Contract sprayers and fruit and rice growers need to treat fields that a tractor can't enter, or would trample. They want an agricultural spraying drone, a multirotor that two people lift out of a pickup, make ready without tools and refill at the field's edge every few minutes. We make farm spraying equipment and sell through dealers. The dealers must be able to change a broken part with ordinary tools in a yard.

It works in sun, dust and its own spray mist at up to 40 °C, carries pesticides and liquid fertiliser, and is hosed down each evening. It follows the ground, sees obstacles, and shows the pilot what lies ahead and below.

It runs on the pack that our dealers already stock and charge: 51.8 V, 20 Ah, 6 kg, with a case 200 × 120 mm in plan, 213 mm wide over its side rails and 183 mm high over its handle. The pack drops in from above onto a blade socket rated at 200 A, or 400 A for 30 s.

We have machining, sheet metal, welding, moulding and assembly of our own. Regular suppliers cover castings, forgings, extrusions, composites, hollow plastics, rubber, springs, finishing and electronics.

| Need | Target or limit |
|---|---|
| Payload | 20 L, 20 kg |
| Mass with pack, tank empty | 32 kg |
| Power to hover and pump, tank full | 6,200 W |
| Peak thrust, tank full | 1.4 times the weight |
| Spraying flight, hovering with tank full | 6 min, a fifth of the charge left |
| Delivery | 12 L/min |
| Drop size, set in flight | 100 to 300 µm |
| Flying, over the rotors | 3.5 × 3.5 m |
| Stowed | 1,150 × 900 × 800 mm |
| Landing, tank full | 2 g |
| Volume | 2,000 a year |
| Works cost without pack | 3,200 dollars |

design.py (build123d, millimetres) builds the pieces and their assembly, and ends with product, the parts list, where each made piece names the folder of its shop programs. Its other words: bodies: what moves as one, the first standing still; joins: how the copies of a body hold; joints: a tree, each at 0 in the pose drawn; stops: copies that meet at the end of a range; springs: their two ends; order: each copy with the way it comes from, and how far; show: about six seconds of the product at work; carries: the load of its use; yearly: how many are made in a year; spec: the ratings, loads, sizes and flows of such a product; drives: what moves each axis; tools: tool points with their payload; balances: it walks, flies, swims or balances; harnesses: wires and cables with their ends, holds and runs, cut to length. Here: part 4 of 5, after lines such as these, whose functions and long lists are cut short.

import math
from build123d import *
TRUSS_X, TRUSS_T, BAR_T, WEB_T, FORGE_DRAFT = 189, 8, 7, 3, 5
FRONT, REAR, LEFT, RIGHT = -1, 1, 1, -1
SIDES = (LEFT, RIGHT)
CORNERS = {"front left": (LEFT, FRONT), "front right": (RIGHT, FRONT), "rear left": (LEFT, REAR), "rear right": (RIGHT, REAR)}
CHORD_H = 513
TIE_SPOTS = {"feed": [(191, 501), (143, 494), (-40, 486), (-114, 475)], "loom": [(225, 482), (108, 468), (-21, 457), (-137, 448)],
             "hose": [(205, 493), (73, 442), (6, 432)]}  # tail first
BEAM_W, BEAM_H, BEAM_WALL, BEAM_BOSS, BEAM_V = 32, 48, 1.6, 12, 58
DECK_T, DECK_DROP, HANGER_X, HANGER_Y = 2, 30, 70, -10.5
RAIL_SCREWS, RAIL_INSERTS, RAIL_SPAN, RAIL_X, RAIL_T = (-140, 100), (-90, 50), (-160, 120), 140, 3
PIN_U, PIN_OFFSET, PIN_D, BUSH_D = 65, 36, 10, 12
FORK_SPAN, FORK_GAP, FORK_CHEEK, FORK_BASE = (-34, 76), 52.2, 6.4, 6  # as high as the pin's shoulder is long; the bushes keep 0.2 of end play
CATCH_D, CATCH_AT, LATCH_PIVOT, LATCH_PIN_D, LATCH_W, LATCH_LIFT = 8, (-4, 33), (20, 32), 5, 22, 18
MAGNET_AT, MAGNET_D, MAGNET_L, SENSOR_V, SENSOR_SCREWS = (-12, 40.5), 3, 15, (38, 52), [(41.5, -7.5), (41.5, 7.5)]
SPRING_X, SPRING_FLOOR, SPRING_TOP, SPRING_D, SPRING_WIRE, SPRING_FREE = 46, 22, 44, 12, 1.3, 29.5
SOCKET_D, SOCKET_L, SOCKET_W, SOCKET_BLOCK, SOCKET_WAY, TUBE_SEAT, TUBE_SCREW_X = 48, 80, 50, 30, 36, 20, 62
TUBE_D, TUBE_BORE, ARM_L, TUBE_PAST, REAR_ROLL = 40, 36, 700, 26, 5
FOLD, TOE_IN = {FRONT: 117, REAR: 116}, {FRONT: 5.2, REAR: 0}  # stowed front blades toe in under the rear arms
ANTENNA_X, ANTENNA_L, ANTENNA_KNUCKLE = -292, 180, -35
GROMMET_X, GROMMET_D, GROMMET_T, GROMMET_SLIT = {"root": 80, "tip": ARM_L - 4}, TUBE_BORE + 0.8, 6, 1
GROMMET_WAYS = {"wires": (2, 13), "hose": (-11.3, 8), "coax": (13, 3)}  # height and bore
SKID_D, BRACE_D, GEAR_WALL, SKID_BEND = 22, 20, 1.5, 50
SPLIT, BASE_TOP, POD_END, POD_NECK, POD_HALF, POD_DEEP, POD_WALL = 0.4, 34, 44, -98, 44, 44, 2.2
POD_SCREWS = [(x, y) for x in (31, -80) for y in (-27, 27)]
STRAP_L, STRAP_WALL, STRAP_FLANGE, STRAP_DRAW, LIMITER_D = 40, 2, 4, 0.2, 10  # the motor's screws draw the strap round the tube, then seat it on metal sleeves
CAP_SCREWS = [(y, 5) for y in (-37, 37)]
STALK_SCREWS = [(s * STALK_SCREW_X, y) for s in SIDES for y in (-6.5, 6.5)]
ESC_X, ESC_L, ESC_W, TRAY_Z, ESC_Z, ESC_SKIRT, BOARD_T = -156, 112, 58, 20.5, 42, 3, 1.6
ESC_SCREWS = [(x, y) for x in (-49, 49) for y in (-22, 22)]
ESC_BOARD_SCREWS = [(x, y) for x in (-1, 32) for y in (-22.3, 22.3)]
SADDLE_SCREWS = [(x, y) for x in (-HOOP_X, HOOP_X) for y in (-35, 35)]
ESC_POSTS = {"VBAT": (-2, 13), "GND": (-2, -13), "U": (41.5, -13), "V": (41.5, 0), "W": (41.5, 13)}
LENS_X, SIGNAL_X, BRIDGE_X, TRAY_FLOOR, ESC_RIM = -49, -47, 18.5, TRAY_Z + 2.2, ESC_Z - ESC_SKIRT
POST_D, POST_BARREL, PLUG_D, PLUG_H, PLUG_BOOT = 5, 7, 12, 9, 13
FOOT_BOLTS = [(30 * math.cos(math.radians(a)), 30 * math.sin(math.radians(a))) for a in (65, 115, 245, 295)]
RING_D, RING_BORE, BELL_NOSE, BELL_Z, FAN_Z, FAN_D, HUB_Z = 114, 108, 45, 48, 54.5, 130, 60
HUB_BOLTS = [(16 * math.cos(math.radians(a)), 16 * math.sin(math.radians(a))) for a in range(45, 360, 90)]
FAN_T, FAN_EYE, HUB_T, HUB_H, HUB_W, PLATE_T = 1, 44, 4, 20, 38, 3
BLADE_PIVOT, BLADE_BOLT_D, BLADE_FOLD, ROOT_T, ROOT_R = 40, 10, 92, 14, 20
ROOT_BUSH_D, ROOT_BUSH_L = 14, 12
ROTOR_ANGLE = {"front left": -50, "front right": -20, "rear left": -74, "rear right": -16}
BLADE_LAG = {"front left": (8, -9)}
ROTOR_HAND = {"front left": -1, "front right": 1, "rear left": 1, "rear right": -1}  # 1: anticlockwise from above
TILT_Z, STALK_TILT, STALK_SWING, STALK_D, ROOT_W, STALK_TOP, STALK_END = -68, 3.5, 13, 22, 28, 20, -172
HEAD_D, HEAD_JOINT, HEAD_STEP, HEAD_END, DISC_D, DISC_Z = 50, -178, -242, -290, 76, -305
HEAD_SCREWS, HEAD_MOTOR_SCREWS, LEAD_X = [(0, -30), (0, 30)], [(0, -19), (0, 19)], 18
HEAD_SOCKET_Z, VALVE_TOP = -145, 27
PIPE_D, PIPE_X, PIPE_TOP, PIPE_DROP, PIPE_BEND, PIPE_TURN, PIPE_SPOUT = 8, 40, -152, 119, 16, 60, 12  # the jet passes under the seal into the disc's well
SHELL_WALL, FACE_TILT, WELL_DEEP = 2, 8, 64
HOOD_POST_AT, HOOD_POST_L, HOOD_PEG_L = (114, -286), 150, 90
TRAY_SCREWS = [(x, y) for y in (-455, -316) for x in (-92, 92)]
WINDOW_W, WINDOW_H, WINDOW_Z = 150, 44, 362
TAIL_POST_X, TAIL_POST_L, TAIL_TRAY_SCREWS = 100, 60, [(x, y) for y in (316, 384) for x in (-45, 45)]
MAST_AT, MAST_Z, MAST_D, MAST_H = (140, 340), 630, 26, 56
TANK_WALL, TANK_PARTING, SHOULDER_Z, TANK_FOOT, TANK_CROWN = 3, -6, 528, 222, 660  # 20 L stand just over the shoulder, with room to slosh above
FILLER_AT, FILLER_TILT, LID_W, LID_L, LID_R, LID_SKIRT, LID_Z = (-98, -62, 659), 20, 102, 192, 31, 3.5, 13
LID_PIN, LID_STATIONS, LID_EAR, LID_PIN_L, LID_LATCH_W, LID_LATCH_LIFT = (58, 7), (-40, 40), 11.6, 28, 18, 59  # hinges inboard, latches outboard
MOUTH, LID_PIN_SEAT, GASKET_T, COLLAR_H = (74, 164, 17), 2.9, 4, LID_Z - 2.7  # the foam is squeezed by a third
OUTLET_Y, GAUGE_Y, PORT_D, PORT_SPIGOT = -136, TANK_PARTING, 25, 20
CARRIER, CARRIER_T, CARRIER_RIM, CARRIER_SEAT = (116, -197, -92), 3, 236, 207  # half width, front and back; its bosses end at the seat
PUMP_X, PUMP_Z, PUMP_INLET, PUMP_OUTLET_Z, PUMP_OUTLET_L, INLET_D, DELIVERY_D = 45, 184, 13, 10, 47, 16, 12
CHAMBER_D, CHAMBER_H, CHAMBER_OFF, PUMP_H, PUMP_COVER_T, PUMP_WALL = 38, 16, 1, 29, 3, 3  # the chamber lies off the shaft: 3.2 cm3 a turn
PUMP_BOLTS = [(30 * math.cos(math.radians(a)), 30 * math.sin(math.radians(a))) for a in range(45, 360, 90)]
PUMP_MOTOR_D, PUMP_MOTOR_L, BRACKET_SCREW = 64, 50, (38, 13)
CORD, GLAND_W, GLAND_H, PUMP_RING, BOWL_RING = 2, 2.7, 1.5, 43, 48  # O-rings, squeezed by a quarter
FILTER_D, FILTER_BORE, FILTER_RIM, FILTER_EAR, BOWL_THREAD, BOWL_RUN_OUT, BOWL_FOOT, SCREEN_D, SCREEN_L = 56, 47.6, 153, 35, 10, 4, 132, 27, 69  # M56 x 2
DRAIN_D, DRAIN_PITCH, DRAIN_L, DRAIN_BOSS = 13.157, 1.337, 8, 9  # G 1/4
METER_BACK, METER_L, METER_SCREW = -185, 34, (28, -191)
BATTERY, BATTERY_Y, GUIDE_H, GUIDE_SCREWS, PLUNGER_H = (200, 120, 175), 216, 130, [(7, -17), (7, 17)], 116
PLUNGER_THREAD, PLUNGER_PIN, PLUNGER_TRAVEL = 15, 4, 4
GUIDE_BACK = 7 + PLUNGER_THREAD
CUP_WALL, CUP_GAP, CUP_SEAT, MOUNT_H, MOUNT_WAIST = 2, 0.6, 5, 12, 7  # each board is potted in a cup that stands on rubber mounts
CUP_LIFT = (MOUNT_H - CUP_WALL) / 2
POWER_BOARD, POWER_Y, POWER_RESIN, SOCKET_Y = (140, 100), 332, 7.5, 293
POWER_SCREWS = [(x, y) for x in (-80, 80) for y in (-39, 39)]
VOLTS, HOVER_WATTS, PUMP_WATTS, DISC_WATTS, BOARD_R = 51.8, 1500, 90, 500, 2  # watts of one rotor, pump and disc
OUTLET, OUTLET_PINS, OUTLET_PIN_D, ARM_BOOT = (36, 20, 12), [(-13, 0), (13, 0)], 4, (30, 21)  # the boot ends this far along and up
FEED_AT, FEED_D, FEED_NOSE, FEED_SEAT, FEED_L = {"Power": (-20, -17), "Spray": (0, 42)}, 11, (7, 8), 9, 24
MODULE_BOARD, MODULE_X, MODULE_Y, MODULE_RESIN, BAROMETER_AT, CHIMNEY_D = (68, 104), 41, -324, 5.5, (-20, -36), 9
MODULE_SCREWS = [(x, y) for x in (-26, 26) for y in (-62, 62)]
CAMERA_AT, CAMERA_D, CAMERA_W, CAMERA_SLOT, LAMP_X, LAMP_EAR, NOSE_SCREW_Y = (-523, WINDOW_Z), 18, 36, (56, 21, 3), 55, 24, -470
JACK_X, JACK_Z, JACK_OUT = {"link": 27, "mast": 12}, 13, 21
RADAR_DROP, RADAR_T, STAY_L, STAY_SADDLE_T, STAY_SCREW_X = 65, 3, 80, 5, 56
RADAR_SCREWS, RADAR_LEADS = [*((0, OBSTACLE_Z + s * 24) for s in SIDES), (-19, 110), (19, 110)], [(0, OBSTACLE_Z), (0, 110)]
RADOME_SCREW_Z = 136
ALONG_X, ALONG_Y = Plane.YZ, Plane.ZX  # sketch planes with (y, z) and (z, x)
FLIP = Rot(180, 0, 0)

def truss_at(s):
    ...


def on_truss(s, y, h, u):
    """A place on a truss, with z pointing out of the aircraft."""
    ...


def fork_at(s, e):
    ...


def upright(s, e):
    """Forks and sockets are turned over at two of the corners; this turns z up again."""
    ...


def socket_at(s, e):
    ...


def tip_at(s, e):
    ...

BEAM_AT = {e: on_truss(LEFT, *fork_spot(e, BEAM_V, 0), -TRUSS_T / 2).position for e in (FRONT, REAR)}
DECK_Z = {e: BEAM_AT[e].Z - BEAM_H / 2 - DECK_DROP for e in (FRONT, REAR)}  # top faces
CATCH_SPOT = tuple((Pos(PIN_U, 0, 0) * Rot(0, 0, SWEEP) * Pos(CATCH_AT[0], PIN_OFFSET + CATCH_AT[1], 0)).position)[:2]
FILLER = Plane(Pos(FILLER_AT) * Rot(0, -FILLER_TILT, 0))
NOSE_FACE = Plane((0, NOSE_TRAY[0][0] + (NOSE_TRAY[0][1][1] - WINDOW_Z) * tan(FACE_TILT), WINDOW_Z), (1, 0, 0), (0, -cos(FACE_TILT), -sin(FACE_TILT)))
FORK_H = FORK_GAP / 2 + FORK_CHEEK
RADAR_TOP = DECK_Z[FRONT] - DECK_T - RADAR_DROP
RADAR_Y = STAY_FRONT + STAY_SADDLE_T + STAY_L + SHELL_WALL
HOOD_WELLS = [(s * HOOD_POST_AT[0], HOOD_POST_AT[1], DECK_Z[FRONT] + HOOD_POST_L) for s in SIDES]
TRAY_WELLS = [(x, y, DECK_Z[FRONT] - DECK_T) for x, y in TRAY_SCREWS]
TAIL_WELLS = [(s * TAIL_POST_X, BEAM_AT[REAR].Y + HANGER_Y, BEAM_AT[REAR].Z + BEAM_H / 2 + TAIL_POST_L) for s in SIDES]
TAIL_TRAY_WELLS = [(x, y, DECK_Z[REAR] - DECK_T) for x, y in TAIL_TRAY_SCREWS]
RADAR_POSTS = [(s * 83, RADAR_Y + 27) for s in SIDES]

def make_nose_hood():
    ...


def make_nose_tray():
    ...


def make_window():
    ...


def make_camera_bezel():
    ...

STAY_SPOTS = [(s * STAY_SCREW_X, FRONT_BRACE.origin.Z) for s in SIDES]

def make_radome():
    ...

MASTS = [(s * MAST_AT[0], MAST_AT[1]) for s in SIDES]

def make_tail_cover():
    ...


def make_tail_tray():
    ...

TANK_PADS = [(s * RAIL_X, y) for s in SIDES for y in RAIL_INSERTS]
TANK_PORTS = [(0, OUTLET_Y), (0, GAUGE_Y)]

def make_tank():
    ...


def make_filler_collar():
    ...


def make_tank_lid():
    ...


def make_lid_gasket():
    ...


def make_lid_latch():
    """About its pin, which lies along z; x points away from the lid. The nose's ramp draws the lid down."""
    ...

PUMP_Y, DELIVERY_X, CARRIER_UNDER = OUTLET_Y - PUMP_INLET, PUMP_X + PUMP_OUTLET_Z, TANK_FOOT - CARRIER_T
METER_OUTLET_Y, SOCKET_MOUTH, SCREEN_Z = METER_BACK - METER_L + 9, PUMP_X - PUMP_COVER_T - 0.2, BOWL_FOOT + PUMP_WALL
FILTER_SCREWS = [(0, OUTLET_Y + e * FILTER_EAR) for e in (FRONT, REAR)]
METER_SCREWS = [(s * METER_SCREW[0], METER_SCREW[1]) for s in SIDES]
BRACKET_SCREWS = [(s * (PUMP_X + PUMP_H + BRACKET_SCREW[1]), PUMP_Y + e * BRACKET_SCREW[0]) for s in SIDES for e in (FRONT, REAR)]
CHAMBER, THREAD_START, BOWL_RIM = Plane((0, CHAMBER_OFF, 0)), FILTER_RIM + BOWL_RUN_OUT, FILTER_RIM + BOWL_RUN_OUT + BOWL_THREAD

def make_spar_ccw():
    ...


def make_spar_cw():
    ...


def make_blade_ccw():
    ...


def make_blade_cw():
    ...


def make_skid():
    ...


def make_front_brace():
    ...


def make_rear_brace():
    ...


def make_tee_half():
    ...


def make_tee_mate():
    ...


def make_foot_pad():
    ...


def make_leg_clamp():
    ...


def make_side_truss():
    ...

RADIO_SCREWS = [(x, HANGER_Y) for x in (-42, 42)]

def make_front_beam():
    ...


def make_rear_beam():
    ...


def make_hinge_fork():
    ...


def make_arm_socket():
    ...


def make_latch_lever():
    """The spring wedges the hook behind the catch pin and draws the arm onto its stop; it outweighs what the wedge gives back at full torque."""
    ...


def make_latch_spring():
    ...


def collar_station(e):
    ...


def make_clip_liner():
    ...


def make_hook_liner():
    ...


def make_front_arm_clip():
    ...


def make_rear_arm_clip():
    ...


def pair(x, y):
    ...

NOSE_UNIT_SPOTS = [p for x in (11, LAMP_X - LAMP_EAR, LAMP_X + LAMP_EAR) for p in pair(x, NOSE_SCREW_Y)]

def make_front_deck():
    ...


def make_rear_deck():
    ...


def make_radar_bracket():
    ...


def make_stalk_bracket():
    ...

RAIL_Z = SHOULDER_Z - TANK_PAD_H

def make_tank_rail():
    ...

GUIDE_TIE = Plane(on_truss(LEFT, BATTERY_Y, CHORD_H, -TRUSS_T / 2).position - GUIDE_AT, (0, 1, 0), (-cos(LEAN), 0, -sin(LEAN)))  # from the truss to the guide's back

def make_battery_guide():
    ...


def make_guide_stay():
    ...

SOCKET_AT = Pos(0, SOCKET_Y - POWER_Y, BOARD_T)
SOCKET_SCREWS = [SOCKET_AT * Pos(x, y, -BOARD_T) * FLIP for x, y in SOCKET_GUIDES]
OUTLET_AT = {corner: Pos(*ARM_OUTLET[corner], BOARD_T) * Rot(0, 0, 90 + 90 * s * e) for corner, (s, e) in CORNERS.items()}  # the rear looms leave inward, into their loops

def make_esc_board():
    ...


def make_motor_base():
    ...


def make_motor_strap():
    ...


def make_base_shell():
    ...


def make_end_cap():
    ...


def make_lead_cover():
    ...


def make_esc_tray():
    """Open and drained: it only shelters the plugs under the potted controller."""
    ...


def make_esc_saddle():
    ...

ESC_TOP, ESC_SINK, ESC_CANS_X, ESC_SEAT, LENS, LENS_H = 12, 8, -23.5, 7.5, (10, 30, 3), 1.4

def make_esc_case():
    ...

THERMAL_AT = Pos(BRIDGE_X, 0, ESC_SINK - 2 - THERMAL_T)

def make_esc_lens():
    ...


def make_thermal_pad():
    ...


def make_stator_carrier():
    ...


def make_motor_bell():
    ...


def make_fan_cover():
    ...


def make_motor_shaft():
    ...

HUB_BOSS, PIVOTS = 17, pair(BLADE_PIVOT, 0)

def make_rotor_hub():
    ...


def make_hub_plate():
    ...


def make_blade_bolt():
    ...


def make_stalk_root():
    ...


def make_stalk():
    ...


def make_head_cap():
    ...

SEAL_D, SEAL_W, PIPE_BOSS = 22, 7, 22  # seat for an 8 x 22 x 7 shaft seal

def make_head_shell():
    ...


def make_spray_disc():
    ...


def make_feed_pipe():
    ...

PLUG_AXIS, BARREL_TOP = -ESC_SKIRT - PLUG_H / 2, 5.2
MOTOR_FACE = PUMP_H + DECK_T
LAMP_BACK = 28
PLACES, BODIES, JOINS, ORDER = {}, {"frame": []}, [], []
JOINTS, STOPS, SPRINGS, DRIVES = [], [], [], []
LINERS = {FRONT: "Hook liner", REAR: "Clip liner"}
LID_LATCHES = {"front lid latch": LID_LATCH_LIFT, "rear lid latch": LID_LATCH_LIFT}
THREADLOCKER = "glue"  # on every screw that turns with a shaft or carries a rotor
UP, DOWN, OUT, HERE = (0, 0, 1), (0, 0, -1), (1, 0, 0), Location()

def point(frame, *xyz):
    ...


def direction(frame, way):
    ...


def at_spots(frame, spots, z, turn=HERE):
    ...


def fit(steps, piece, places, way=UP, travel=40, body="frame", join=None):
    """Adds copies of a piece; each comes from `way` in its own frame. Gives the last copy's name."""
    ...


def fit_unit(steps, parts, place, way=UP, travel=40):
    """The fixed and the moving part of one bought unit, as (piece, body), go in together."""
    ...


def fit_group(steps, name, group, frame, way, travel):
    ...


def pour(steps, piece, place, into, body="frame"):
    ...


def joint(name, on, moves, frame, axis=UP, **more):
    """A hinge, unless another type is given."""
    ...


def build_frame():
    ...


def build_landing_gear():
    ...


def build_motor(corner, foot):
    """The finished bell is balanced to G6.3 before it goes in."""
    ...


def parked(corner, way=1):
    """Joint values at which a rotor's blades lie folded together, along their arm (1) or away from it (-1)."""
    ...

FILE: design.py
def build_arm(k, corner):
    s, e = CORNERS[corner]
    arm, latch, steps, lever_steps, base_steps = f"{corner} arm", f"{corner} latch", [], [], []
    root, tip, pin = socket_at(s, e), tip_at(s, e), fork_at(s, e) * Pos(PIN_U, 0, 0)
    esc = tip * Pos(ESC_X, 0, 0)
    socket = fit(steps, "Arm socket", root, body=arm)
    fit(steps, "Hinge bush", [pin * turn * Pos(0, 0, SOCKET_W / 2) for turn in (HERE, FLIP)], body=arm, join=(socket, "press"))
    tube = fit(steps, "Front tube" if e == FRONT else f"{corner} tube".capitalize(), root * upright(s, e), OUT, 70, arm, (socket, "glue"))
    gripped = tube if e == REAR else fit(steps, "Arm collar", root * ALONG_X.offset(collar_station(e)).location, travel=ARM_L, body=arm, join=(tube, "glue"))
    fit(steps, "Button screw M4x6", [root * turn * Pos(TUBE_SCREW_X, 0, SOCKET_D / 2) for turn in (HERE, FLIP)], body=arm, join=(socket, THREADLOCKER))
    spring = fit(steps, "Latch spring", root * Pos(SPRING_X, SPRING_FLOOR, 0) * Rot(-90, 0, 0), body=arm)
    lever = fit(lever_steps, "Latch lever", root, body=latch)
    fit(lever_steps, "Latch magnet", root * Pos(*MAGNET_AT, -MAGNET_L / 2), body=latch, join=(lever, "glue"))
    fit_group(steps, latch, lever_steps, root, (0, 1, 0), 40)
    fit(steps, "Latch pin", root * Pos(*LATCH_PIVOT, -SOCKET_W / 2), travel=60, body=arm, join=(socket, "press"))
    base = fit(base_steps, "Motor base", tip, body=arm, join=(tube, "clamp"))
    fit(base_steps, "Compression limiter", at_spots(tip, FOOT_BOLTS, 0), body=arm, join=(base, "press"))
    fit_group(steps, f"{corner} base", base_steps, tip, UP, 40)
    fit(steps, "ESC tray", esc, body=arm, join=(tube, "clamp"))
    fit(steps, "ESC saddle", esc, DOWN, 50, arm, (tube, "clamp"))
    fit(steps, "Tapping screw 3.5x13", at_spots(esc, SADDLE_SCREWS, TRAY_Z + 3.5), body=arm)
    if e == REAR:
        aerial, seat = f"{corner} aerial", tip * Pos(ANTENNA_X, 0, 0) * Rot(-s * REAR_ROLL / 2, 0, 0)
        knuckle = fit_unit(steps, [("Antenna foot", arm), ("Rod antenna", aerial)], seat, DOWN)
        JOINS.append([knuckle[0], tube, "glue"])
        joint(aerial, arm, aerial, seat * Pos(0, 0, ANTENNA_KNUCKLE), (0, 1, 0), range=[0, 90], holds_by=knuckle)
    posts = at_spots(esc, ESC_POSTS.values(), ESC_Z)
    fit(steps, "Post plug", posts[:2], body=arm)
    fit(steps, "Signal plug", esc * Pos(SIGNAL_X, 0, ESC_Z), body=arm)
    for x, way in zip(GROMMET_X.values(), (DOWN, UP)):
        fit(steps, "Cable grommet", root * upright(s, e) * ALONG_X.offset(x).location, way, 100, arm, (tube, "press"))
    fit_group(steps, f"{corner} motor", build_motor(corner, tip * Pos(0, 0, BASE_TOP)), tip, UP, 40)
    fit(steps, "Motor strap", tip, DOWN, body=arm, join=(tube, "clamp"))
    fit(steps, "Screw M6x50", at_spots(tip, FOOT_BOLTS, -STRAP_FLANGE, FLIP), travel=60, body=arm, join=(f"Stator carrier-{k}", THREADLOCKER))
    fit(steps, "Post plug", posts[2:], body=arm)
    fit(steps, "Base shell", tip, DOWN, body=arm, join=(tube, "clamp"))
    fit(steps, "Tapping screw 4.2x16", at_spots(tip, POD_SCREWS, -4, FLIP), travel=60, body=arm)
    if e == REAR:
        fit(steps, "Stalk bracket", tip * Pos(0, 0, -POD_DEEP) * FLIP, body=arm)
        fit(steps, "Tapping screw 4.2x13", at_spots(tip, STALK_SCREWS, -POD_DEEP - DECK_T, FLIP), body=arm)
    fit_group(ORDER, arm, steps, root, OUT, 80)
    fit(ORDER, "Hinge pin", pin * upright(s, e) * Pos(0, 0, FORK_H), travel=90)
    fit(ORDER, "Washer M8", pin * upright(s, e) * FLIP * Pos(0, 0, FORK_H), travel=20)
    fit(ORDER, "Lock nut M8", pin * upright(s, e) * FLIP * Pos(0, 0, FORK_H + 1.6), travel=20)
    catch = fit(ORDER, "Catch pin", fork_at(s, e) * Pos(*CATCH_SPOT) * upright(s, e) * Pos(0, 0, -FORK_H), travel=80, join=(f"Hinge fork-{k}", "press"))
    ready = {latch: LATCH_LIFT, **parked(corner.replace("rear", "front"), -1), **parked(corner), **({f"{corner} aerial": 90} if e == REAR else {})}
    joint(f"{corner} fold", "frame", arm, pin, DOWN, range=[0, FOLD[e]], after=ready, holds_by=[lever, catch])
    JOINTS.insert(0, JOINTS.pop())
    joint(latch, arm, latch, root * Pos(*LATCH_PIVOT), DOWN, range=[0, LATCH_LIFT])
    STOPS.extend([{"joint": f"{corner} fold", "at": 0, "between": [socket, catch]}, {"joint": f"{corner} fold", "at": FOLD[e], "between": [gripped, f"{LINERS[e]}-{SIDES.index(s) + 1}"]}])
    SPRINGS.append({"copy": spring, "from": [arm, point(root, SPRING_X, SPRING_FLOOR, 0)], "to": [latch, point(root, SPRING_X, SPRING_TOP, 0)]})


def stalk_at(s):
    return tip_at(s, REAR) * Pos(0, 0, TILT_Z) * Rot(0, STALK_TILT, 0)


def build_atomizer(side, s):
    arm, stalk, disc, at, steps = f"rear {side} arm", f"{side} stalk", f"{side} disc", stalk_at(s), []
    cheek = ROOT_W / 2 + DECK_T
    shell = fit(steps, "Head shell", at, body=stalk)
    motor = fit_unit(steps, [("Atomizer motor", stalk), ("Atomizer rotor", disc)], at, UP, 130)
    fit(steps, "Screw M3x8", at_spots(at, HEAD_MOTOR_SCREWS, HEAD_STEP, FLIP), body=stalk)
    fit(steps, "Shaft seal", at * Pos(0, 0, HEAD_END), DOWN, body=stalk, join=(shell, "press"))
    cap = fit(steps, "Head cap", at, body=stalk)
    fit(steps, "Screw M3x8", at_spots(at, HEAD_SCREWS, HEAD_JOINT + 3), body=stalk)
    pipe = fit(steps, "Feed pipe", at, DOWN, 60, stalk, (shell, "glue"))
    fit(steps, "Check valve", at * Pos(PIPE_X, 0, PIPE_TOP), body=stalk, join=(pipe, "press"))  # a collet grips the pipe
    fit(steps, "Spray disc", at * Pos(0, 0, DISC_Z), DOWN, body=disc)
    fit(steps, "Button screw M4x10", at * Pos(0, 0, DISC_Z) * FLIP, body=disc, join=(motor[1], THREADLOCKER))
    tube = fit(steps, "Stalk", at, body=stalk, join=(cap, "glue"))
    root = fit(steps, "Stalk root", at, travel=60, body=stalk, join=(tube, "press"))
    fit_group(ORDER, f"{side} atomizer", steps, at, DOWN, 40)
    fit(ORDER, "Screw M5x40", at * Rot(-90 * s, 0, 0) * FLIP * Pos(0, 0, cheek), travel=50, body=arm)
    fit(ORDER, "Wing nut", at * Rot(-90 * s, 0, 0) * Pos(0, 0, cheek), body=arm)
    fit(ORDER, "Feed plug", at * Pos(LEAD_X, 0, HEAD_SOCKET_Z), travel=12, body=stalk, join=(motor[0], "press"))
    bracket, swing = f"Stalk bracket-{SIDES.index(s) + 1}", [way * STALK_SWING - STALK_TILT for way in (-1, 1)]
    joint(f"{side} tilt", arm, stalk, at, (0, 1, 0), range=swing, holds_by=[root, bracket])
    STOPS.extend({"joint": f"{side} tilt", "at": end, "between": [tube, bracket]} for end in swing)
    joint(disc, stalk, disc, at * Pos(0, 0, HEAD_STEP - 20))
    DRIVES.append({"joint": disc, "by": motor, "rated": 0.3, "peak": 0.5, "speed": 90000})  # a pump's whole flow takes 0.28 N m at this speed

POWER_AT = Pos(0, POWER_Y, DECK_Z[REAR] + CUP_LIFT + CUP_SEAT)
MODULE_AT = {name: Pos(s * MODULE_X, MODULE_Y, DECK_Z[FRONT] + CUP_LIFT + CUP_SEAT) for name, s in zip(("Flight", "Spray"), SIDES)} | {"Power": POWER_AT}
FEEDS = {name: MODULE_AT[name] * Pos(*at, BOARD_T) for name, at in FEED_AT.items()}
RADIO_AT = Pos(0, BEAM_AT[REAR].Y, BEAM_AT[REAR].Z + BEAM_H / 2)


def build_module(name, cup, screws):
    at, steps, board_steps = MODULE_AT[name], [], []
    floor = at * Pos(0, 0, -CUP_SEAT)
    board = fit(board_steps, f"{name} board", at)
    if name in FEEDS:
        fit(board_steps, "Feed socket", FEEDS[name], join=(board, "solder"))
    else:
        fit(board_steps, "Vent chimney", at * Pos(*BAROMETER_AT, BOARD_T), join=(board, "glue"))
    if name == "Power":
        fit(board_steps, "Battery socket", at * SOCKET_AT, join=(board, "solder"))
        fit(board_steps, "Button screw M3x6", [at * p for p in SOCKET_SCREWS])
        fit(board_steps, "Arm outlet", [at * p for p in OUTLET_AT.values()], join=(board, "solder"))
    cup = fit(steps, cup, floor)
    fit_group(steps, f"{name} board".lower(), board_steps, at, UP, 40)
    pour(steps, f"{name} potting", floor, cup)
    JOINS.append([f"{name} potting-1", board, "glue"])
    fit(steps, "Rubber mount", at_spots(floor, screws, -CUP_LIFT), DOWN, join=(cup, "press"))
    fit_group(ORDER, f"{name} module".lower(), steps, at, UP, 150)
    fit(ORDER, "Screw M3x16", at_spots(floor, screws, MOUNT_H - CUP_LIFT))


def build_electronics():
    front, rear = Pos(0, 0, DECK_Z[FRONT]), Pos(0, 0, DECK_Z[REAR])
    for s in SIDES:
        guide = rear * Pos(s * BATTERY[0] / 2, BATTERY_Y) * Rot(0, 0, 90 - 90 * s)
        fit(ORDER, "Battery guide", guide)
        fit(ORDER, "Tapping screw 4.2x16", at_spots(guide, GUIDE_SCREWS, -DECK_T, FLIP))
        ORDER.append({"put": [fit([], "Guide stay", guide * GUIDE_TIE.location)], "path": [[0, 30, 0], [-s * 30, 0, 0], [0, 0, 200]]})
        fit(ORDER, "Screw M5x45", on_truss(s, BATTERY_Y, CHORD_H, TRUSS_T / 2), travel=50)
    build_module("Power", "Power cup", POWER_SCREWS)
    build_module("Flight", "Module cup", MODULE_SCREWS)
    build_module("Spray", "Module cup", MODULE_SCREWS)
    for k, at in enumerate(OUTLET_AT.values(), 1):
        fit(ORDER, "Arm plug", POWER_AT * at, travel=12, join=(f"Arm outlet-{k}", "press"))  # the plugs' latches and seals are left out
    for k, at in enumerate(FEEDS.values(), 1):
        fit(ORDER, "Feed plug", at * Pos(0, 0, FEED_SEAT), travel=12, join=(f"Feed socket-{k}", "press"))
    fit(ORDER, "Radio module", RADIO_AT)
    fit(ORDER, "Screw M4x10", at_spots(RADIO_AT, RADIO_SCREWS, 2))
    camera = Pos(0, *CAMERA_AT)
    gimbal = fit_unit(ORDER, [("Gimbal", "frame"), ("Camera", "camera")], camera)
    joint("camera pitch", "frame", "camera", camera, OUT, range=[-20, 70])
    DRIVES.append({"joint": "camera pitch", "by": gimbal, "rated": 0.05, "peak": 0.15, "speed": 90})
    fit(ORDER, "Headlight", at_spots(front, pair(LAMP_X, NOSE_SCREW_Y), 0))
    fit(ORDER, "Screw M3x8", at_spots(front, NOSE_UNIT_SPOTS, 2))
    fit(ORDER, "Hood pillar", at_spots(front, pair(*HOOD_POST_AT), 0))
    fit(ORDER, "Screw M4x10", at_spots(front, pair(*HOOD_POST_AT), -DECK_T, FLIP))
    fit(ORDER, "Tail pillar", [Pos(x, y, z - TAIL_POST_L) for x, y, z in TAIL_WELLS])
    steps = []
    tray = fit(steps, "Nose tray", HERE)
    window = fit(steps, "Window", NOSE_FACE.location, join=(tray, "glue"))
    fit(steps, "Camera bezel", NOSE_FACE.offset(2).location, join=(window, "glue"))
    fit_group(ORDER, "nose tray", steps, HERE, (0, -1, 0), 280)
    fit(ORDER, "Radar pillar", at_spots(front, RADAR_POSTS, -DECK_T, FLIP))
    fit(ORDER, "Hood peg", at_spots(front, TRAY_SCREWS[:2], 0))
    fit(ORDER, "Button screw M4x10", [Pos(x, y, z - SHELL_WALL) * FLIP for x, y, z in TRAY_WELLS])
    steps, bracket = [], Plane((0, RADAR_Y, 0), (-1, 0, 0), (0, 1, 0)).location
    fit(steps, "Radar bracket", bracket)
    for unit in ("Obstacle radar", "Terrain radar"):
        fit(steps, unit, Pos(0, RADAR_Y, 0), (0, -1, 0))
    fit(steps, "Screw M4x10", at_spots(bracket, RADAR_SCREWS, RADAR_T))
    face = Pos(0, RADAR_Y, 0) * Plane.XZ.location
    fit(steps, "Radome", face, travel=60)
    fit(steps, "Radar stay", at_spots(face, STAY_SPOTS, SHELL_WALL), travel=80)  # they take a knock on the radars into the front brace
    fit(steps, "Screw M4x12", at_spots(bracket, STAY_SPOTS, RADAR_T) + [face * Pos(0, RADOME_SCREW_Z, SHELL_WALL)], travel=60)
    fit(steps, "Lock nut M4", bracket * Pos(0, RADOME_SCREW_Z, RADAR_T))
    fit_group(ORDER, "radars", steps, HERE, DOWN, 60)
    fit(ORDER, "Screw M4x10", at_spots(HERE, RADAR_POSTS, RADAR_TOP - RADAR_T, FLIP))
    saddles = [fit([], "Saddle washer", at) for at in at_spots(face, STAY_SPOTS, SHELL_WALL + STAY_L)]
    ORDER.append({"put": saddles, "path": [[20, 0, 0], [0, 4, 0], [0, 0, -300]]})
    fit(ORDER, "Screw M4x35", at_spots(face, STAY_SPOTS, SHELL_WALL + STAY_L + STAY_SADDLE_T + BRACE_D))


def build_pump(steps, side, s):
    """Both pumps are alike; one is turned over, so that both outlets point forward."""
    centre, rotor, parts = (s * PUMP_X, PUMP_Y, PUMP_Z), f"{side} impeller", []
    at = Plane(centre, (0, -1, 0), (s, 0, 0)).location
    housing = fit(parts, "Pump housing", at)
    fit(parts, "Shaft seal", at * Pos(0, 0, CHAMBER_H + PUMP_WALL + SEAL_W) * FLIP, DOWN, join=(housing, "press"))
    fit(parts, "Pump bracket", Plane(centre, (0, s, 0), (s, 0, 0)).offset(PUMP_H).location)
    motor = fit_unit(parts, [("Pump motor", "frame"), ("Pump rotor", rotor)], at)
    fit(parts, "Impeller", at, DOWN, body=rotor, join=(motor[1], "press"))
    fit(parts, "Pump O-ring", at * CHAMBER.offset(GLAND_H / 2).location, DOWN)
    fit(parts, "Pump cover", at, DOWN)
    fit(parts, "Screw M4x40", at_spots(at, PUMP_BOLTS, -PUMP_COVER_T, FLIP), travel=50)
    fit(steps, "Inlet O-ring", at * Pos(-PUMP_INLET, 0, -PUMP_COVER_T - 2.2))
    fit_group(steps, f"{side} pump", parts, at, UP, 40)
    joint(f"{side} pump", "frame", rotor, at * Pos(0, 0, MOTOR_FACE))
    DRIVES.append({"joint": f"{side} pump", "by": motor, "rated": 0.2, "peak": 0.45, "speed": 24000})


def build_tank():
    steps, lid_steps, pump_steps, filler, sump = [], [], [], FILLER.location, Pos(0, OUTLET_Y, 0)
    tank = fit(steps, "Tank", HERE)
    for at in at_spots(HERE, TANK_PADS, RAIL_Z):
        insert = fit(moulded := [], "Tank insert", at)
        foot = fit(moulded, "Tank pad", at, join=(insert, "overmould"))
        JOINS.append([foot, tank, "weld"])
        fit_group(steps, foot.lower(), moulded, at, DOWN, 40)
    fit(steps, "Pump carrier", HERE, DOWN, join=(tank, "weld"))
    collar = fit(steps, "Filler collar", filler, join=(tank, "weld"))  # hot-plate welds
    fit(steps, "Port grommet", at_spots(HERE, TANK_PORTS, TANK_FOOT), DOWN, join=(tank, "press"))
    fit(steps, "Level gauge", Pos(0, GAUGE_Y, TANK_FOOT), DOWN, 60, join=("Port grommet-2", "press"))
    fit(pump_steps, "Filter housing", sump, join=("Port grommet-1", "press"))
    for side, s in zip(("left", "right"), SIDES):
        build_pump(pump_steps, side, s)
    fit(pump_steps, "Flow meter", HERE, (0, -1, 0))
    fit_group(steps, "pump set", pump_steps, HERE, DOWN, 40)
    fit(steps, "Tapping screw 4.2x13", at_spots(HERE, FILTER_SCREWS + METER_SCREWS, CARRIER_SEAT - PUMP_WALL, FLIP) + at_spots(HERE, BRACKET_SCREWS, CARRIER_UNDER - DECK_T, FLIP))
    fit(steps, "Filter screen", sump * Pos(0, 0, SCREEN_Z), DOWN, 80)
    fit(steps, "Bowl O-ring", sump * Pos(0, 0, FILTER_RIM - GLAND_H / 2), DOWN)
    fit(steps, "Filter bowl", sump, DOWN)
    fit(steps, "Drain cock", sump * Pos(0, 0, BOWL_FOOT - DRAIN_BOSS), DOWN)
    fit(steps, "Strainer", filler, travel=70, join=(collar, "rests"))
    lid = fit(lid_steps, "Tank lid", filler, body="lid")
    gasket = fit(lid_steps, "Lid gasket", filler * Pos(0, 0, LID_Z - GASKET_T), DOWN, body="lid", join=(lid, "press"))
    fit(lid_steps, "Breather", filler * Pos(0, 0, LID_Z + 2.5), body="lid", join=(lid, "snap"))
    fit_group(steps, "lid", lid_steps, filler, UP, 40)
    hinges, catches = ([filler * Plane((s * LID_PIN[0], y, LID_PIN[1]), (-1, 0, 0), (0, 1, 0)).location for y in LID_STATIONS] for s in SIDES)
    for name, at in zip(LID_LATCHES, catches):
        latch = fit(steps, "Lid latch", at, OUT, body=name)
        joint(name, "frame", name, at, DOWN, range=[0, LID_LATCH_LIFT], holds_by=[latch, lid])
    fit(steps, "Lid pin", [at * turn * Pos(0, 0, -LID_PIN_L / 2) for row in (hinges, catches) for at, turn in zip(row, (FLIP, HERE))], join=(collar, "press"))
    joint("lid", "frame", "lid", hinges[0], range=[0, 206], after=LID_LATCHES, holds_by=[latch, lid])
    STOPS.append({"joint": "lid", "at": 0, "between": [gasket, collar]})
    fit_group(ORDER, "tank", steps, HERE, UP, 460)
    fit(ORDER, "Screw M5x10", at_spots(HERE, TANK_PADS, RAIL_Z - RAIL_T, FLIP))


def close_arm(k, corner):
    arm, rotor, tip = f"{corner} arm", f"{corner} rotor", tip_at(*CORNERS[corner])
    esc, steps, board_steps = tip * Pos(ESC_X, 0, ESC_Z), [], []
    board = fit(board_steps, "ESC board", esc, body=arm)
    fit(board_steps, "Post socket", at_spots(esc, ESC_POSTS.values(), 0), DOWN, body=arm, join=(board, "solder"))
    fit(board_steps, "Signal socket", esc * Pos(SIGNAL_X, 0), DOWN, body=arm, join=(board, "solder"))
    case = fit(steps, "ESC case", esc, body=arm)
    fit(steps, "Thermal pad", esc * THERMAL_AT, DOWN, body=arm, join=(case, "glue"))  # it sticks by its own tack
    fit(steps, "ESC lens", esc * Pos(LENS_X, 0, ESC_TOP), body=arm, join=(case, "glue"))
    fit_group(steps, f"{corner} board", board_steps, esc, DOWN, 40)
    fit(steps, "Button screw M3x6", at_spots(esc, ESC_BOARD_SCREWS, 0, FLIP), body=arm)
    pour(steps, "ESC potting", esc, case, arm)
    fit_group(ORDER, f"{corner} controller", steps, esc, UP, 40)
    fit(ORDER, "Tapping screw 2.9x19", at_spots(esc, ESC_SCREWS, ESC_SEAT), body=arm)
    cover = fit([], "Lead cover", tip, body=arm)
    ORDER.append({"put": [cover], "path": [direction(tip, move) for move in ((0, 0, 30), (-30, 0, 0), (0, 0, 60))]})
    fit(ORDER, "End cap", tip, OUT, body=arm)
    fit(ORDER, "Tapping screw 2.9x9.5", at_spots(tip, POD_SCREWS[2:], BASE_TOP + 2) + at_spots(tip * ALONG_X.location, CAP_SCREWS, POD_END + 2.4), body=arm)
    hub, steps = tip * Pos(0, 0, BASE_TOP + HUB_Z) * Rot(0, 0, ROTOR_ANGLE[corner]), []
    hand = "CCW" if ROTOR_HAND[corner] > 0 else "CW"
    fit(steps, "Rotor hub", hub, body=rotor)
    fit(steps, "Blade bolt", at_spots(hub, PIVOTS, 0), DOWN, body=rotor)
    for n, lag in enumerate(BLADE_LAG.get(corner, (0, 0)), 1):
        name, root = f"{corner} blade {n}", hub * Rot(0, 0, 180 * (n - 1)) * Pos(BLADE_PIVOT, 0, (HUB_T + HUB_H) / 2) * Rot(0, 0, lag)
        fit(steps, "Blade washer", root * Pos(0, 0, -ROOT_T / 2 - 1), body=rotor)
        core = fit(bushed := [], f"Spar {hand}", root, body=name)
        vane = fit(bushed, f"Blade {hand}", root, body=name, join=(core, "overmould"))  # paired by static moment, to 0.1 g m
        fit(bushed, "Blade bush", root * Pos(0, 0, -ROOT_BUSH_L / 2), body=name, join=(core, "press"))
        fit_group(steps, name, bushed, root, UP, 40)
        washer = fit(steps, "Blade washer", root * Pos(0, 0, ROOT_T / 2), body=rotor)
        joint(name, rotor, name, root, range=[-BLADE_FOLD - lag, BLADE_FOLD - lag], holds_by=[washer, vane])
    fit(steps, "Hub plate", hub * Pos(0, 0, HUB_H), body=rotor)
    fit(steps, "Washer M8", at_spots(hub, PIVOTS, HUB_H + PLATE_T), body=rotor)
    fit(steps, "Lock nut M8", at_spots(hub, PIVOTS, HUB_H + PLATE_T + 1.6), body=rotor)
    fit_group(ORDER, f"{corner} propeller", steps, hub, UP, 40)
    fit(ORDER, "Screw M5x35", at_spots(hub, HUB_BOLTS, HUB_H + PLATE_T), body=rotor, join=(f"Motor bell-{k}", THREADLOCKER))


def close_body():
    fit(ORDER, "Tail tray", HERE, DOWN, 100)
    fit(ORDER, "Button screw M4x8", [Pos(x, y, z - SHELL_WALL) * FLIP for x, y, z in TAIL_TRAY_WELLS])  # short, to stay clear of the power module
    steps = []
    fit(steps, "Tail cover", HERE)
    fit(steps, "Mast antenna", at_spots(HERE, MASTS, MAST_Z))
    fit(steps, "Mast nut", at_spots(HERE, MASTS, MAST_Z - SHELL_WALL, FLIP))
    fit_group(ORDER, "tail cover", steps, HERE, UP, 100)
    fit(ORDER, "Nose hood", HERE, travel=140)
    fit(ORDER, "Button screw M4x10", [Pos(x, y, z + SHELL_WALL) for x, y, z in TAIL_WELLS + HOOD_WELLS])
    bay = Pos(0, BATTERY_Y, DECK_Z[REAR])
    battery, pulled = fit(ORDER, "Battery", bay, travel=220, body="battery"), {"left plunger": PLUNGER_TRAVEL, "right plunger": PLUNGER_TRAVEL}
    for name, s in zip(pulled, SIDES):
        seat = bay * Pos(s * (BATTERY[0] / 2 + GUIDE_BACK), 0, PLUNGER_H) * Rot(0, 90 * s, 0)
        plunger = fit_unit(ORDER, [("Plunger body", "frame"), ("Plunger pin", name)], seat, travel=25)
        joint(name, "frame", name, seat, type="slide", range=[0, PLUNGER_TRAVEL], holds_by=plunger)
    joint("battery", "frame", "battery", bay, type="slide", range=[0, GUIDE_H], comes_out=True, after=pulled, holds_by=["Plunger pin-1", battery])
    STOPS.append({"joint": "battery", "at": 0, "between": [battery, "Rear deck-1"]})


build_frame()
build_landing_gear()
for number, place in enumerate(CORNERS, 1):
    build_arm(number, place)
build_atomizer("left", LEFT)
build_atomizer("right", RIGHT)
build_electronics()
build_tank()
for number, place in enumerate(CORNERS, 1):
    close_arm(number, place)
close_body()


# ---------------------------------------------------------------- wiring and hoses
# VBAT 51.8 V, 120 A in hover, 320 A for seconds: battery (fuse, anti-spark switch) to the power board. Pulling the battery isolates everything.
#   Rotors: a sealed plug each, 2 x AWG8, 30 A (77 A peak), to the speed controller; 3 x AWG10 on to the stator, 50 A (95 A peak).
#   Atomizers: 12.5 A fuse each, AWG18, drivers in the heads. Spray module: 10 A fuse, AWG16. Flight module: 2 A fuse, AWG24.
#   Pumps (drivers in the motors) and headlights: 3.15 A fuses on the spray board, AWG22. All these fuses break 1500 A.
#   The pumps' sockets have six ways, two of them blanked, so that no sensor's four-way plug fits where the pack's voltage is.
# 12 V, 1 A each: the power board's feeds the radio; the flight board's two, each behind its own fuse, feed the camera and the radars.
# 5 V: the flight board's feeds its logic alone; the spray board's feeds the flow meter and the level gauge. Each board makes its own 3.3 V.
# Each rotor has a screened PWM throttle line of its own. CAN, at 500 kbit/s, backs these up and joins battery and radio.
# AUX, at 250 kbit/s, joins what gets wet: radars, spray module and atomizers. CiA 301 allows stubs of 5.5 m and 11 m at these rates.
# Each board with a transceiver has a TVS array at each of its bus sockets.
# A reed switch at each hinge bars take-off until the hook is home. The remote motor cut comes by radio.
#   The front locks' socket has three ways, so that their plug fits no socket that has a supply; their returns are spliced.
HARNESSES = []
FORWARD, AFT = (0, -1, 0), (0, 1, 0)
CAN = [("CAN_H", "yellow", 0.05), ("CAN_L", "green", 0.05)]
AUX = [("AUX_H", "yellow", 0.05), ("AUX_L", "green", 0.05)]
SIGNAL_GROUND, VIDEO = [("GND", "black", 0.05)], [("VIDEO", "white", 0.02)]
ARM_LINES = ["PWM1", "PWM2", "PWM3", "PWM4", "GND", "LOCK3", "LOCK4", "GND"]


def supply(net, amps):
    return [(net, "red", amps), ("GND", "black", amps)]


def plug(board, ref):
    """A sealed JST JWPF housing; its contacts take AWG26 to AWG22."""
    return {"board": board, "ref": ref, "keyed": "by colour and length", "amps": 3, "mm2": 0.35}


def terminal(on, by, frame, at, out, **more):
    return {"on": on, "by": by, "at": point(frame, *at), "out": direction(frame, out), **more}


def hold(frame, at, along, **how):
    return {**how, "at": point(frame, *at), "along": direction(frame, along)}


def via(frame, *spots):
    return [point(frame, *p) for p in spots]


def mirrored(s, *spots):
    return [[s * x, y, z] for x, y, z in spots]


def strands(start, end, size, cores, first=1):
    return [[net, f"{start}.{first + k}", f"{end}.{1 + k}", f"{size} silicone {colour}", amps] for k, (net, colour, amps) in enumerate(cores)]


def cable(kind, d, start, end, cores=(), first=1):
    pins = [[net, str(first + k), str(1 + k), colour, amps] for k, (net, colour, amps) in enumerate(cores)]
    return {"kind": kind, "d": d, "from": start, "to": end, **({"cores": pins} if pins else {})}


def covered(cover, *run):
    return {"via": list(run), "cover": cover}


def harness(name, after, ends, holds, runs, wires=(), cables=()):
    HARNESSES.append({"name": name, "after": after, "ends": ends, "holds": holds, "runs": runs, "wires": list(wires), "cables": list(cables)})


def truss_ties(s, run, d, **when):
    """Ties t0, t1, ... that hold a bundle of diameter d inside the web."""
    return {f"t{n}": hold(truss_at(s), (*p, -s * (BAR_T + d + 0.6) / 2), (-1, -0.08, 0), tie=f"Side truss-{SIDES.index(s) + 1}", **when) for n, p in enumerate(TIE_SPOTS[run])}


def grommets(k, corner, way):
    tube = socket_at(*CORNERS[corner]) * upright(*CORNERS[corner])
    return {name: hold(tube, (x, 0, GROMMET_WAYS[way][0]), OUT, by=f"Cable grommet-{n}", after=f"Cable grommet-{n}") for n, (name, x) in enumerate(GROMMET_X.items(), 2 * k - 1)}


def through_fork(corner, way):
    s, e = CORNERS[corner]
    height = s * e * GROMMET_WAYS[way][0] * 0.9
    return via(fork_at(s, e), (-6, 8, height), (45, 30, height))


def post(k, corner, net):
    (x, y), number = ESC_POSTS[net], len(ESC_POSTS) * (k - 1) + list(ESC_POSTS).index(net) + 1
    return terminal(f"Post plug-{number}", "mould", tip_at(*CORNERS[corner]), (ESC_X + x + PLUG_BOOT, y, ESC_Z + PLUG_AXIS), OUT)


def feed_plug(number, **more):
    return terminal(f"Feed plug-{number}", "mould", PLACES["Feed plug"][number - 1], (0, 0, FEED_L), UP, pitch=1.5, **more)


def aux_pair(start, end, first):
    return {"kind": "2x0.08 screened flexible cable", "d": 3.5, "from": start, "to": end,
            "cores": [[net, str(first + k), str(3 + k), colour, amps] for k, (net, colour, amps) in enumerate(AUX)]}


def wire_arm(k, corner):
    """The loom is drawn into the open tube from the root, small plugs first."""
    (s, e), outlet, later = CORNERS[corner], POWER_AT * OUTLET_AT[corner], f"Arm plug-{k}"
    tip = tip_at(s, e)
    ends = {"power": terminal(later, "mould", outlet, (ARM_BOOT[0], 0, ARM_BOOT[1]), OUT, pitch=1, after=later), "plus": post(k, corner, "VBAT"), "minus": post(k, corner, "GND"),
            "esc": terminal(f"Signal plug-{k}", "mould", tip, (ESC_X + SIGNAL_X + PLUG_BOOT, 0, ESC_Z + PLUG_AXIS), OUT, pitch=1)}
    holds = grommets(k, corner, "wires")
    runs = [covered("braid", "root", 617, "tip"),
            *(["tip", 300, *via(tip, (34, 8 * y, -7), (53, 10 * y, 9), (30, 8 * y, 25), (-55, 6.5 * y, 25.5), (-100, 6.5 * y, 26.3), (-120, 6.5 * y, 26.3)), end]
              for end, y in (("plus", 1), ("minus", -1))),
            ["tip", 400, *via(tip, (30, 0, -10), (62, 0, 6), (40, 15, 28), (-55, 15, 24), (-100, 15, 26), (-116, 18, 26), (-132, 12, 26), (-155, 0, 28)), "esc"]]
    wires = [["VBAT", "power.1", "plus.1", "AWG8 silicone red", 30], ["GND", "power.2", "minus.1", "AWG8 silicone black", 30]]
    cables = [cable("4x0.08 screened flexible cable", 3.8, "power", "esc", [*CAN, (f"PWM{k}", "white", 0.02), *SIGNAL_GROUND], 3)]
    if e == FRONT:
        holds |= truss_ties(s, "loom", 12.5, after=later)
        loop = mirrored(s, (142, -200, 425), (134, -275, 375), (112, -335, 385))  # between truss and hood pillar, clear of the modules' plugs
        runs += [covered("braid", "power", 135, *mirrored(s, (118, 306, 478)), "t0", 123, "t1", 133, "t2", 122, "t3"),
                 covered("braid", "t3", 480, *loop, *through_fork(corner, "wires"), "root")]
    else:
        n, y = SIDES.index(s) + 1, outlet.position.Y
        ends["disc"] = feed_plug(n, after=f"Feed plug-{n}")
        holds["stalk"] = hold(stalk_at(s), (STALK_D / 2 + 3.4, 0, -70), DOWN, tie=f"Stalk-{n}", after=f"Feed plug-{n}")
        runs += [covered("braid", "power", 455, *mirrored(s, (-20, y, 480), (-46, y, 510), (-10, y, 540), (70, y, 522)), *through_fork(corner, "wires"), "root"),
                 covered("sleeve", "tip", 195, *via(tip, (28, 7, -4), (51, 5, -35), (40, 3, -85)), "stalk", 53, "disc")]
        wires += strands("power", "disc", "AWG18", supply("DISC_L" if s == LEFT else "DISC_R", round(DISC_WATTS / VOLTS)), 7)
        cables.append(aux_pair("power", "disc", 9))
    harness(f"{corner} arm", f"Signal plug-{k}", ends, holds, runs, wires, cables)
    for net in "UVW":
        lead, end = terminal(f"Stator-{k}", "lead", tip, (-59, ESC_POSTS[net][1] * 0.6, BASE_TOP + 1), (-1, 0, 0)), post(k, corner, net)
        harness(f"{corner} phase {net}", end["on"], {"stator": lead, "post": end}, {}, [["stator", 44, "post"]], [[net, "stator.1", "post.1", "AWG10 silicone black", 50]])


def pipe_rear_arm(k, corner):
    (s, e), n = CORNERS[corner], k - 2
    tip, meter = tip_at(s, e), (s * DELIVERY_X, METER_OUTLET_Y, PUMP_Z + 22)
    ends = {"meter": terminal("Flow meter-1", "fitting", HERE, meter, UP, after="@tank"),
            "head": terminal(f"Check valve-{n}", "fitting", stalk_at(s), (PIPE_X, 0, PIPE_TOP + VALVE_TOP), UP, after="@tank")}
    holds = truss_ties(s, "hose", 8, after="@tank") | grommets(k, corner, "hose")
    run = ["meter", 385, *mirrored(s, (70, -200, 290), (124, -135, 375), (142, -60, 418)), "t2", 69, "t1", 157, *mirrored(s, (130, 145, 466)), "t0",
           445, *mirrored(s, (128, 275, 490), (74, 315, 492), (90, 362, 492)), *through_fork(corner, "hose"), "root",
           617, "tip", 247, *via(tip, (28, 0, -11), (56, -3.5, -32), (60, -3.5, -70)), "head"]
    harness(f"{corner} hose", f"Signal plug-{k}", ends, holds, [run], cables=[cable("grey PU hose 8x6", 8, "meter", "head")])
    jack = {name: terminal("Radio module-1", "SMA", RADIO_AT, (s * x, -JACK_OUT, JACK_Z), FORWARD, keyed="by colour and length") for name, x in JACK_X.items()}
    ends = {"radio": jack["link"] | {"after": "Radio module-1"}, "rod": terminal(f"Antenna foot-{n}", "lead", tip, (ANTENNA_X - 3.5, 0, -14), (-1, 0, 0))}
    run = ["radio", 460, *mirrored(s, (38, 340, 545), (80, 330, 550), (115, 360, 525)), *through_fork(corner, "coax"), "root", 335, *via(tip, (-450, -13, 0)), "rod"]
    harness(f"{corner} link", f"Antenna foot-{n}", ends, {"root": grommets(k, corner, "coax")["root"]}, [run], cables=[cable("RG174 coax", 2.8, "radio", "rod")])
    ends = {"radio": jack["mast"], "mast": terminal(f"Mast antenna-{n}", "SMA", HERE, (*MASTS[n - 1], MAST_Z - 10), DOWN)}
    harness(f"{corner} mast", "@tank", ends, {}, [["radio", 210, *mirrored(s, (18, 345, 552), (60, 330, 572), (115, 338, 566)), "mast"]], cables=[cable("RG174 coax", 2.8, "radio", "mast")])


def feed_way(s, d, onward):
    """Holds and way of a bundle of diameter d along the top of a truss, from the tail to the nose."""
    holds = truss_ties(s, "feed", d)
    holds["post"] = hold(truss_at(s), (30, 486, -s * (BAR_T + d + 0.6) / 2), (-1, -0.08, 0), by="tape", on=f"Side truss-{SIDES.index(s) + 1}")
    return holds, [*mirrored(s, (100, 296, 503), (138, 260, 504)), "t0", 49, "t1", 120, "post", 72, "t2", 77, "t3", onward, *mirrored(s, (120, -205, 466), (60, -232, 455))]

def wire_locks(e, board, ref, x, stem, branches):
    """Each switch closes its line to ground, so a broken lead reads as an open lock. The leads are taped on the front beam and under the rear one."""
    face, beam_copy = Pos(0, BEAM_AT[e].Y, BEAM_AT[e].Z) * Rot(90 + 90 * e, 0, 0) * Pos(0, 0, BEAM_H / 2), "Front beam-1" if e == FRONT else "Rear beam-1"
    ends, holds, runs, wires = {"board": plug(board, ref)}, {"fan": hold(face, (x, 12, 6), FORWARD)}, [["board", stem, "fan"]], []
    if e == FRONT:
        ends["fan"] = holds.pop("fan") | {"by": "splice"}  # crimped, and sealed in adhesive-lined shrink tube
        wires += strands("board", "fan", "AWG26", SIGNAL_GROUND, 3)
    for k, (corner, (s, end)) in enumerate(CORNERS.items(), 1):
        if end == e:
            fork, tape = fork_at(s, e), f"tape {k}"
            ends[corner] = terminal(f"Lock sensor-{k}", "lead", fork, (FORK_BASE + 1.8, SENSOR_V[1], 0), AFT)
            holds[f"fork {k}"] = hold(fork, (FORK_BASE + 1.8, 70, 0), AFT, by="tape", on=f"Hinge fork-{k}")
            holds[tape] = hold(face, (s * 85, -8, 1.8), OUT, by="tape", on=beam_copy)
            runs.append(covered("sleeve", "fan", branches[s], tape, 125 + 5 * e, *via(face, (s * 110, -24, 0)), *via(fork, (-20, 88, 0), (0, 86, 0)), f"fork {k}", 19, corner))
            line, ground = (SIDES.index(s) + 1, "fan.1") if e == FRONT else (2 - s, f"board.{3 - s}")
            wires += [[f"LOCK{k}", f"board.{line}", f"{corner}.1", "AWG26 silicone blue", 0.02], ["GND", ground, f"{corner}.2", "AWG26 silicone black", 0.05]]
    harness("front locks" if e == FRONT else "rear locks", "@radars", ends, holds, runs, wires)


def wire_body():
    flight, spray, power = "Flight board-1", "Spray board-1", "Power board-1"
    holds, way = feed_way(LEFT, 7, 195)
    ends = {"tail": plug(power, "J8"), "nose": plug(flight, "J1"), "arms": plug(power, "J9"), "mixer": plug(flight, "J6")}
    holds |= {"aft": hold(HERE, (60, 305, 520), (1, -0.2, -0.2)), "fore": hold(HERE, (50, -250, 450), (0, -1, -0.3))}
    runs = [["tail", 90, "aft"], ["arms", 76, "aft"], covered("braid", "aft", 175, *way, "fore"), ["fore", 95, "nose"], ["fore", 90, "mixer"]]
    lines = [(net, colour, 0.02) for net, colour in zip(ARM_LINES, ("white", "brown", "green", "yellow", "black", "pink", "blue", "grey"))]
    harness("flight feed", "@radars", ends, holds, runs, strands("tail", "nose", "AWG24", supply("AVIONICS", 0.4) + CAN + VIDEO + SIGNAL_GROUND),
            [cable("8x0.08 screened flexible cable", 4.6, "arms", "mixer", lines)])
    holds, way = feed_way(RIGHT, 7, 260)
    harness("spray feed", "@radars", {"tail": feed_plug(3), "nose": feed_plug(4)}, holds, [covered("braid", "tail", 235, [-50, 308, 518], *way, "nose")],
            strands("tail", "nose", "AWG16", supply("SPRAY", 5)), [aux_pair("tail", "nose", 3)])
    harness("module link", "@radars", {"a": plug(flight, "J2"), "b": plug(spray, "J2")}, {}, [covered("twisted", "a", 80, "b")], strands("a", "b", "AWG26", AUX + SIGNAL_GROUND))
    leads = [  # unit, where its lead leaves, board, socket, wire, cores, holds, way
        ("Radio module-1", (point(RADIO_AT, 0, -15, 6), FORWARD), power, "J10", "AWG26", supply("+12V", 0.5) + CAN + VIDEO + SIGNAL_GROUND, {}, [80]),
        ("Gimbal-1", ((21.5, NOSE_SCREW_Y - 5, WINDOW_Z), AFT), flight, "J5", "AWG26", supply("+12V", 0.3) + [("PITCH", "orange", 0.02)] + VIDEO, {},
         [165, [24, -430, 364], [30, -398, 368], [33, -387, 388], [35, -378, 402]]),
        ("Obstacle radar-1", ((RADAR_LEADS[0][0], RADAR_Y, RADAR_LEADS[0][1]), AFT), flight, "J4", "AWG26", supply("+12VR", 0.5) + AUX,
         {"t": hold(HERE, (-20, RADAR_Y + RADAR_T + 2, 232), UP, by="tape", on="Radar bracket-1")}, [72, "t", 335, [-10, -262, 272], [14, -244, 350], [14, -270, 412]]),
        ("Terrain radar-1", ((RADAR_LEADS[1][0], RADAR_Y, RADAR_LEADS[1][1]), AFT), flight, "J3", "AWG26", supply("+12VR", 0.3) + AUX,
         {"t": hold(HERE, (24, RADAR_Y + RADAR_T + 2, 215), UP, by="tape", on="Radar bracket-1")}, [124, "t", 325, [24, -262, 270], [24, -244, 350], [22, -268, 408]]),
        *((f"Headlight-{n}", ((s * LAMP_X, NOSE_SCREW_Y + LAMP_BACK, DECK_Z[FRONT] + 14), AFT), spray, ref, "AWG22", [("LAMP", "red", 0.8), ("LAMP_RETURN", "black", 0.8)], {}, way)
          for n, s, ref, way in ((1, LEFT, "J7", [170, [40, -418, 370], [-20, -400, 372], [-26, -386, 398]]), (2, RIGHT, "J8", [125, [-44, -400, 368], [-41, -386, 398]])))]
    for unit, (at, out), board, ref, size, cores, holds, way in leads:
        ends = {"unit": terminal(unit, "lead", HERE, at, out), "board": plug(board, ref)}
        harness(f"{unit} lead", "@radars", ends, holds, [covered("twisted", "unit", *way, "board")], strands("board", "unit", size, cores))


def wire_tank():
    units = {  # copy, where its lead leaves, socket, wire, cores, way to the loom
        **{f"pump {side}": (f"Pump motor-{n}", ((s * (PUMP_X + MOTOR_FACE + 30), PUMP_Y - PUMP_MOTOR_D / 2, PUMP_Z), FORWARD), f"J{2 + n}", "AWG22",
                            supply(f"PUMP_{side}", 1.8) + [(f"SPEED_{side}", "blue", 0.02), (f"TACHO_{side}", "white", 0.02)],
                            [70, *mirrored(s, (90, -202, 194)), side, 102, *mirrored(s, (22, -204, 206), (6, -194, 232))])
           for n, s, side in ((1, LEFT, "L"), (2, RIGHT, "R"))},
        "meter": ("Flow meter-1", ((0, METER_BACK - 12, PUMP_Z + 14), UP), "J5", "AWG26", supply("+5V", 0.1) + [("FLOW_L", "blue", 0.02), ("FLOW_R", "white", 0.02)], [72]),
        "gauge": ("Level gauge-1", ((0, GAUGE_Y - 13, TANK_FOOT - 7), FORWARD), "J6", "AWG26", supply("+5V", 0.02) + [("EMPTY", "blue", 0.02), ("LEVEL", "white", 0.02)],
                  [118, "under", 128, [19, -160, 214], [8, -184, 216]])}
    ends, runs, wires = {}, [covered("braid", "low", 87, "high", 145, [-8, -215, 415], "fan")], []
    for (name, (unit, (at, out), ref, size, cores, way)), drop in zip(units.items(), (75, 85, 95, 115)):
        ends |= {name: terminal(unit, "lead", HERE, at, out), ref: plug("Spray board-1", ref)}
        runs += [covered("sleeve", name, *way, "low"), ["fan", drop, ref]]
        wires += strands(ref, name, size, cores)
    holds = {"low": hold(HERE, (0, -183, 265), (0, -0.04, 1), by="tape", on="Tank-1"), "high": hold(HERE, (0, -186, 350), (0, -0.04, 1), by="tape", on="Tank-1"),
             "fan": hold(HERE, (-22, -272, 428), FORWARD),
             "under": hold(HERE, (20, -112, CARRIER_UNDER - 2.4), FORWARD, by="tape", on="Pump carrier-1"),
             **{side: hold(HERE, (s * 48, METER_BACK - 13, PUMP_Z + 17), OUT, by="tape", on="Flow meter-1") for side, s in zip("LR", SIDES)}}
    harness("tank loom", "@tank", ends, holds, runs, wires)


for number, place in enumerate(CORNERS, 1):
    wire_arm(number, place)
    if CORNERS[place][1] == REAR:
        pipe_rear_arm(number, place)
wire_body()
wire_locks(FRONT, "Flight board-1", "J7", 55, 85, {LEFT: 39, RIGHT: 150})
wire_locks(REAR, "Power board-1", "J11", 25, 38, {LEFT: 70, RIGHT: 120})
wire_tank()


def copies(name, piece):
    return [place * piece for place in PLACES[name]]


if __name__ == "__main__":
    assembly = Compound(children=[
        *copies("Side truss", make_side_truss()),  # Side truss
        *copies("Front beam", make_front_beam()),  # Front beam
        *copies("Rear beam", make_rear_beam()),  # Rear beam
        *copies("Hinge fork", make_hinge_fork()),  # Hinge fork
        *copies("Arm socket", make_arm_socket()),  # Arm socket
        *copies("Latch lever", make_latch_lever()),  # Latch lever
        *copies("Latch spring", make_latch_spring()),  # Latch spring
        *copies("Front deck", make_front_deck()),  # Front deck
        *copies("Rear deck", make_rear_deck()),  # Rear deck
        *copies("Radar bracket", make_radar_bracket()),  # Radar bracket
        *copies("Radome", make_radome()),  # Radome
        *copies("Stalk bracket", make_stalk_bracket()),  # Stalk bracket
        *copies("Tank rail", make_tank_rail()),  # Tank rail
        *copies("Battery guide", make_battery_guide()),  # Battery guide
        *copies("Guide stay", make_guide_stay()),  # Guide stay
        *copies("Leg clamp", make_leg_clamp()),  # Leg clamp
        *copies("Front arm clip", make_front_arm_clip()),  # Front arm clip
        *copies("Rear arm clip", make_rear_arm_clip()),  # Rear arm clip
        *copies("Hook liner", make_hook_liner()),  # Hook liner
        *copies("Clip liner", make_clip_liner()),  # Clip liner
        *copies("Skid", make_skid()),  # Skid
        *copies("Front brace", make_front_brace()),  # Front brace
        *copies("Rear brace", make_rear_brace()),  # Rear brace
        *copies("Tee half", make_tee_half()),  # Tee half
        *copies("Tee mate", make_tee_mate()),  # Tee mate
        *copies("Foot pad", make_foot_pad()),  # Foot pad
        *copies("Motor base", make_motor_base()),  # Motor base
        *copies("Motor strap", make_motor_strap()),  # Motor strap
        *copies("Base shell", make_base_shell()),  # Base shell
        *copies("End cap", make_end_cap()),  # End cap
        *copies("Lead cover", make_lead_cover()),  # Lead cover
        *copies("ESC tray", make_esc_tray()),  # ESC tray
        *copies("ESC saddle", make_esc_saddle()),  # ESC saddle
        *copies("ESC case", make_esc_case()),  # ESC case
        *copies("ESC lens", make_esc_lens()),  # ESC lens
        *copies("Thermal pad", make_thermal_pad()),  # Thermal pad
        *copies("ESC board", make_esc_board()),  # ESC board
        *copies("Stator carrier", make_stator_carrier()),  # Stator carrier
        *copies("Motor bell", make_motor_bell()),  # Motor bell
        *copies("Fan cover", make_fan_cover()),  # Fan cover
        *copies("Motor shaft", make_motor_shaft()),  # Motor shaft
        *copies("Rotor hub", make_rotor_hub()),  # Rotor hub
        *copies("Hub plate", make_hub_plate()),  # Hub plate
        *copies("Blade bolt", make_blade_bolt()),  # Blade bolt
        *copies("Blade CCW", make_blade_ccw()),  # Blade CCW
        *copies("Blade CW", make_blade_cw()),  # Blade CW
        *copies("Spar CCW", make_spar_ccw()),  # Spar CCW
        *copies("Spar CW", make_spar_cw()),  # Spar CW
        *copies("Stalk root", make_stalk_root()),  # Stalk root
        *copies("Stalk", make_stalk()),  # Stalk
        *copies("Head cap", make_head_cap()),  # Head cap
        *copies("Head shell", make_head_shell()),  # Head shell
        *copies("Spray disc", make_spray_disc()),  # Spray disc
        *copies("Feed pipe", make_feed_pipe()),  # Feed pipe
        *copies("Nose hood", make_nose_hood()),  # Nose hood
        *copies("Nose tray", make_nose_tray()),  # Nose tray
        *copies("Window", make_window()),  # Window
        *copies("Camera bezel", make_camera_bezel()),  # Camera bezel
        *copies("Tail cover", make_tail_cover()),  # Tail cover
        *copies("Tail tray", make_tail_tray()),  # Tail tray
        *copies("Tank", make_tank()),  # Tank
        *copies("Filler collar", make_filler_collar()),  # Filler collar
        *copies("Tank lid", make_tank_lid()),  # Tank lid
        *copies("Lid gasket", make_lid_gasket()),  # Lid gasket
        *copies("Lid latch", make_lid_latch()),  # Lid latch
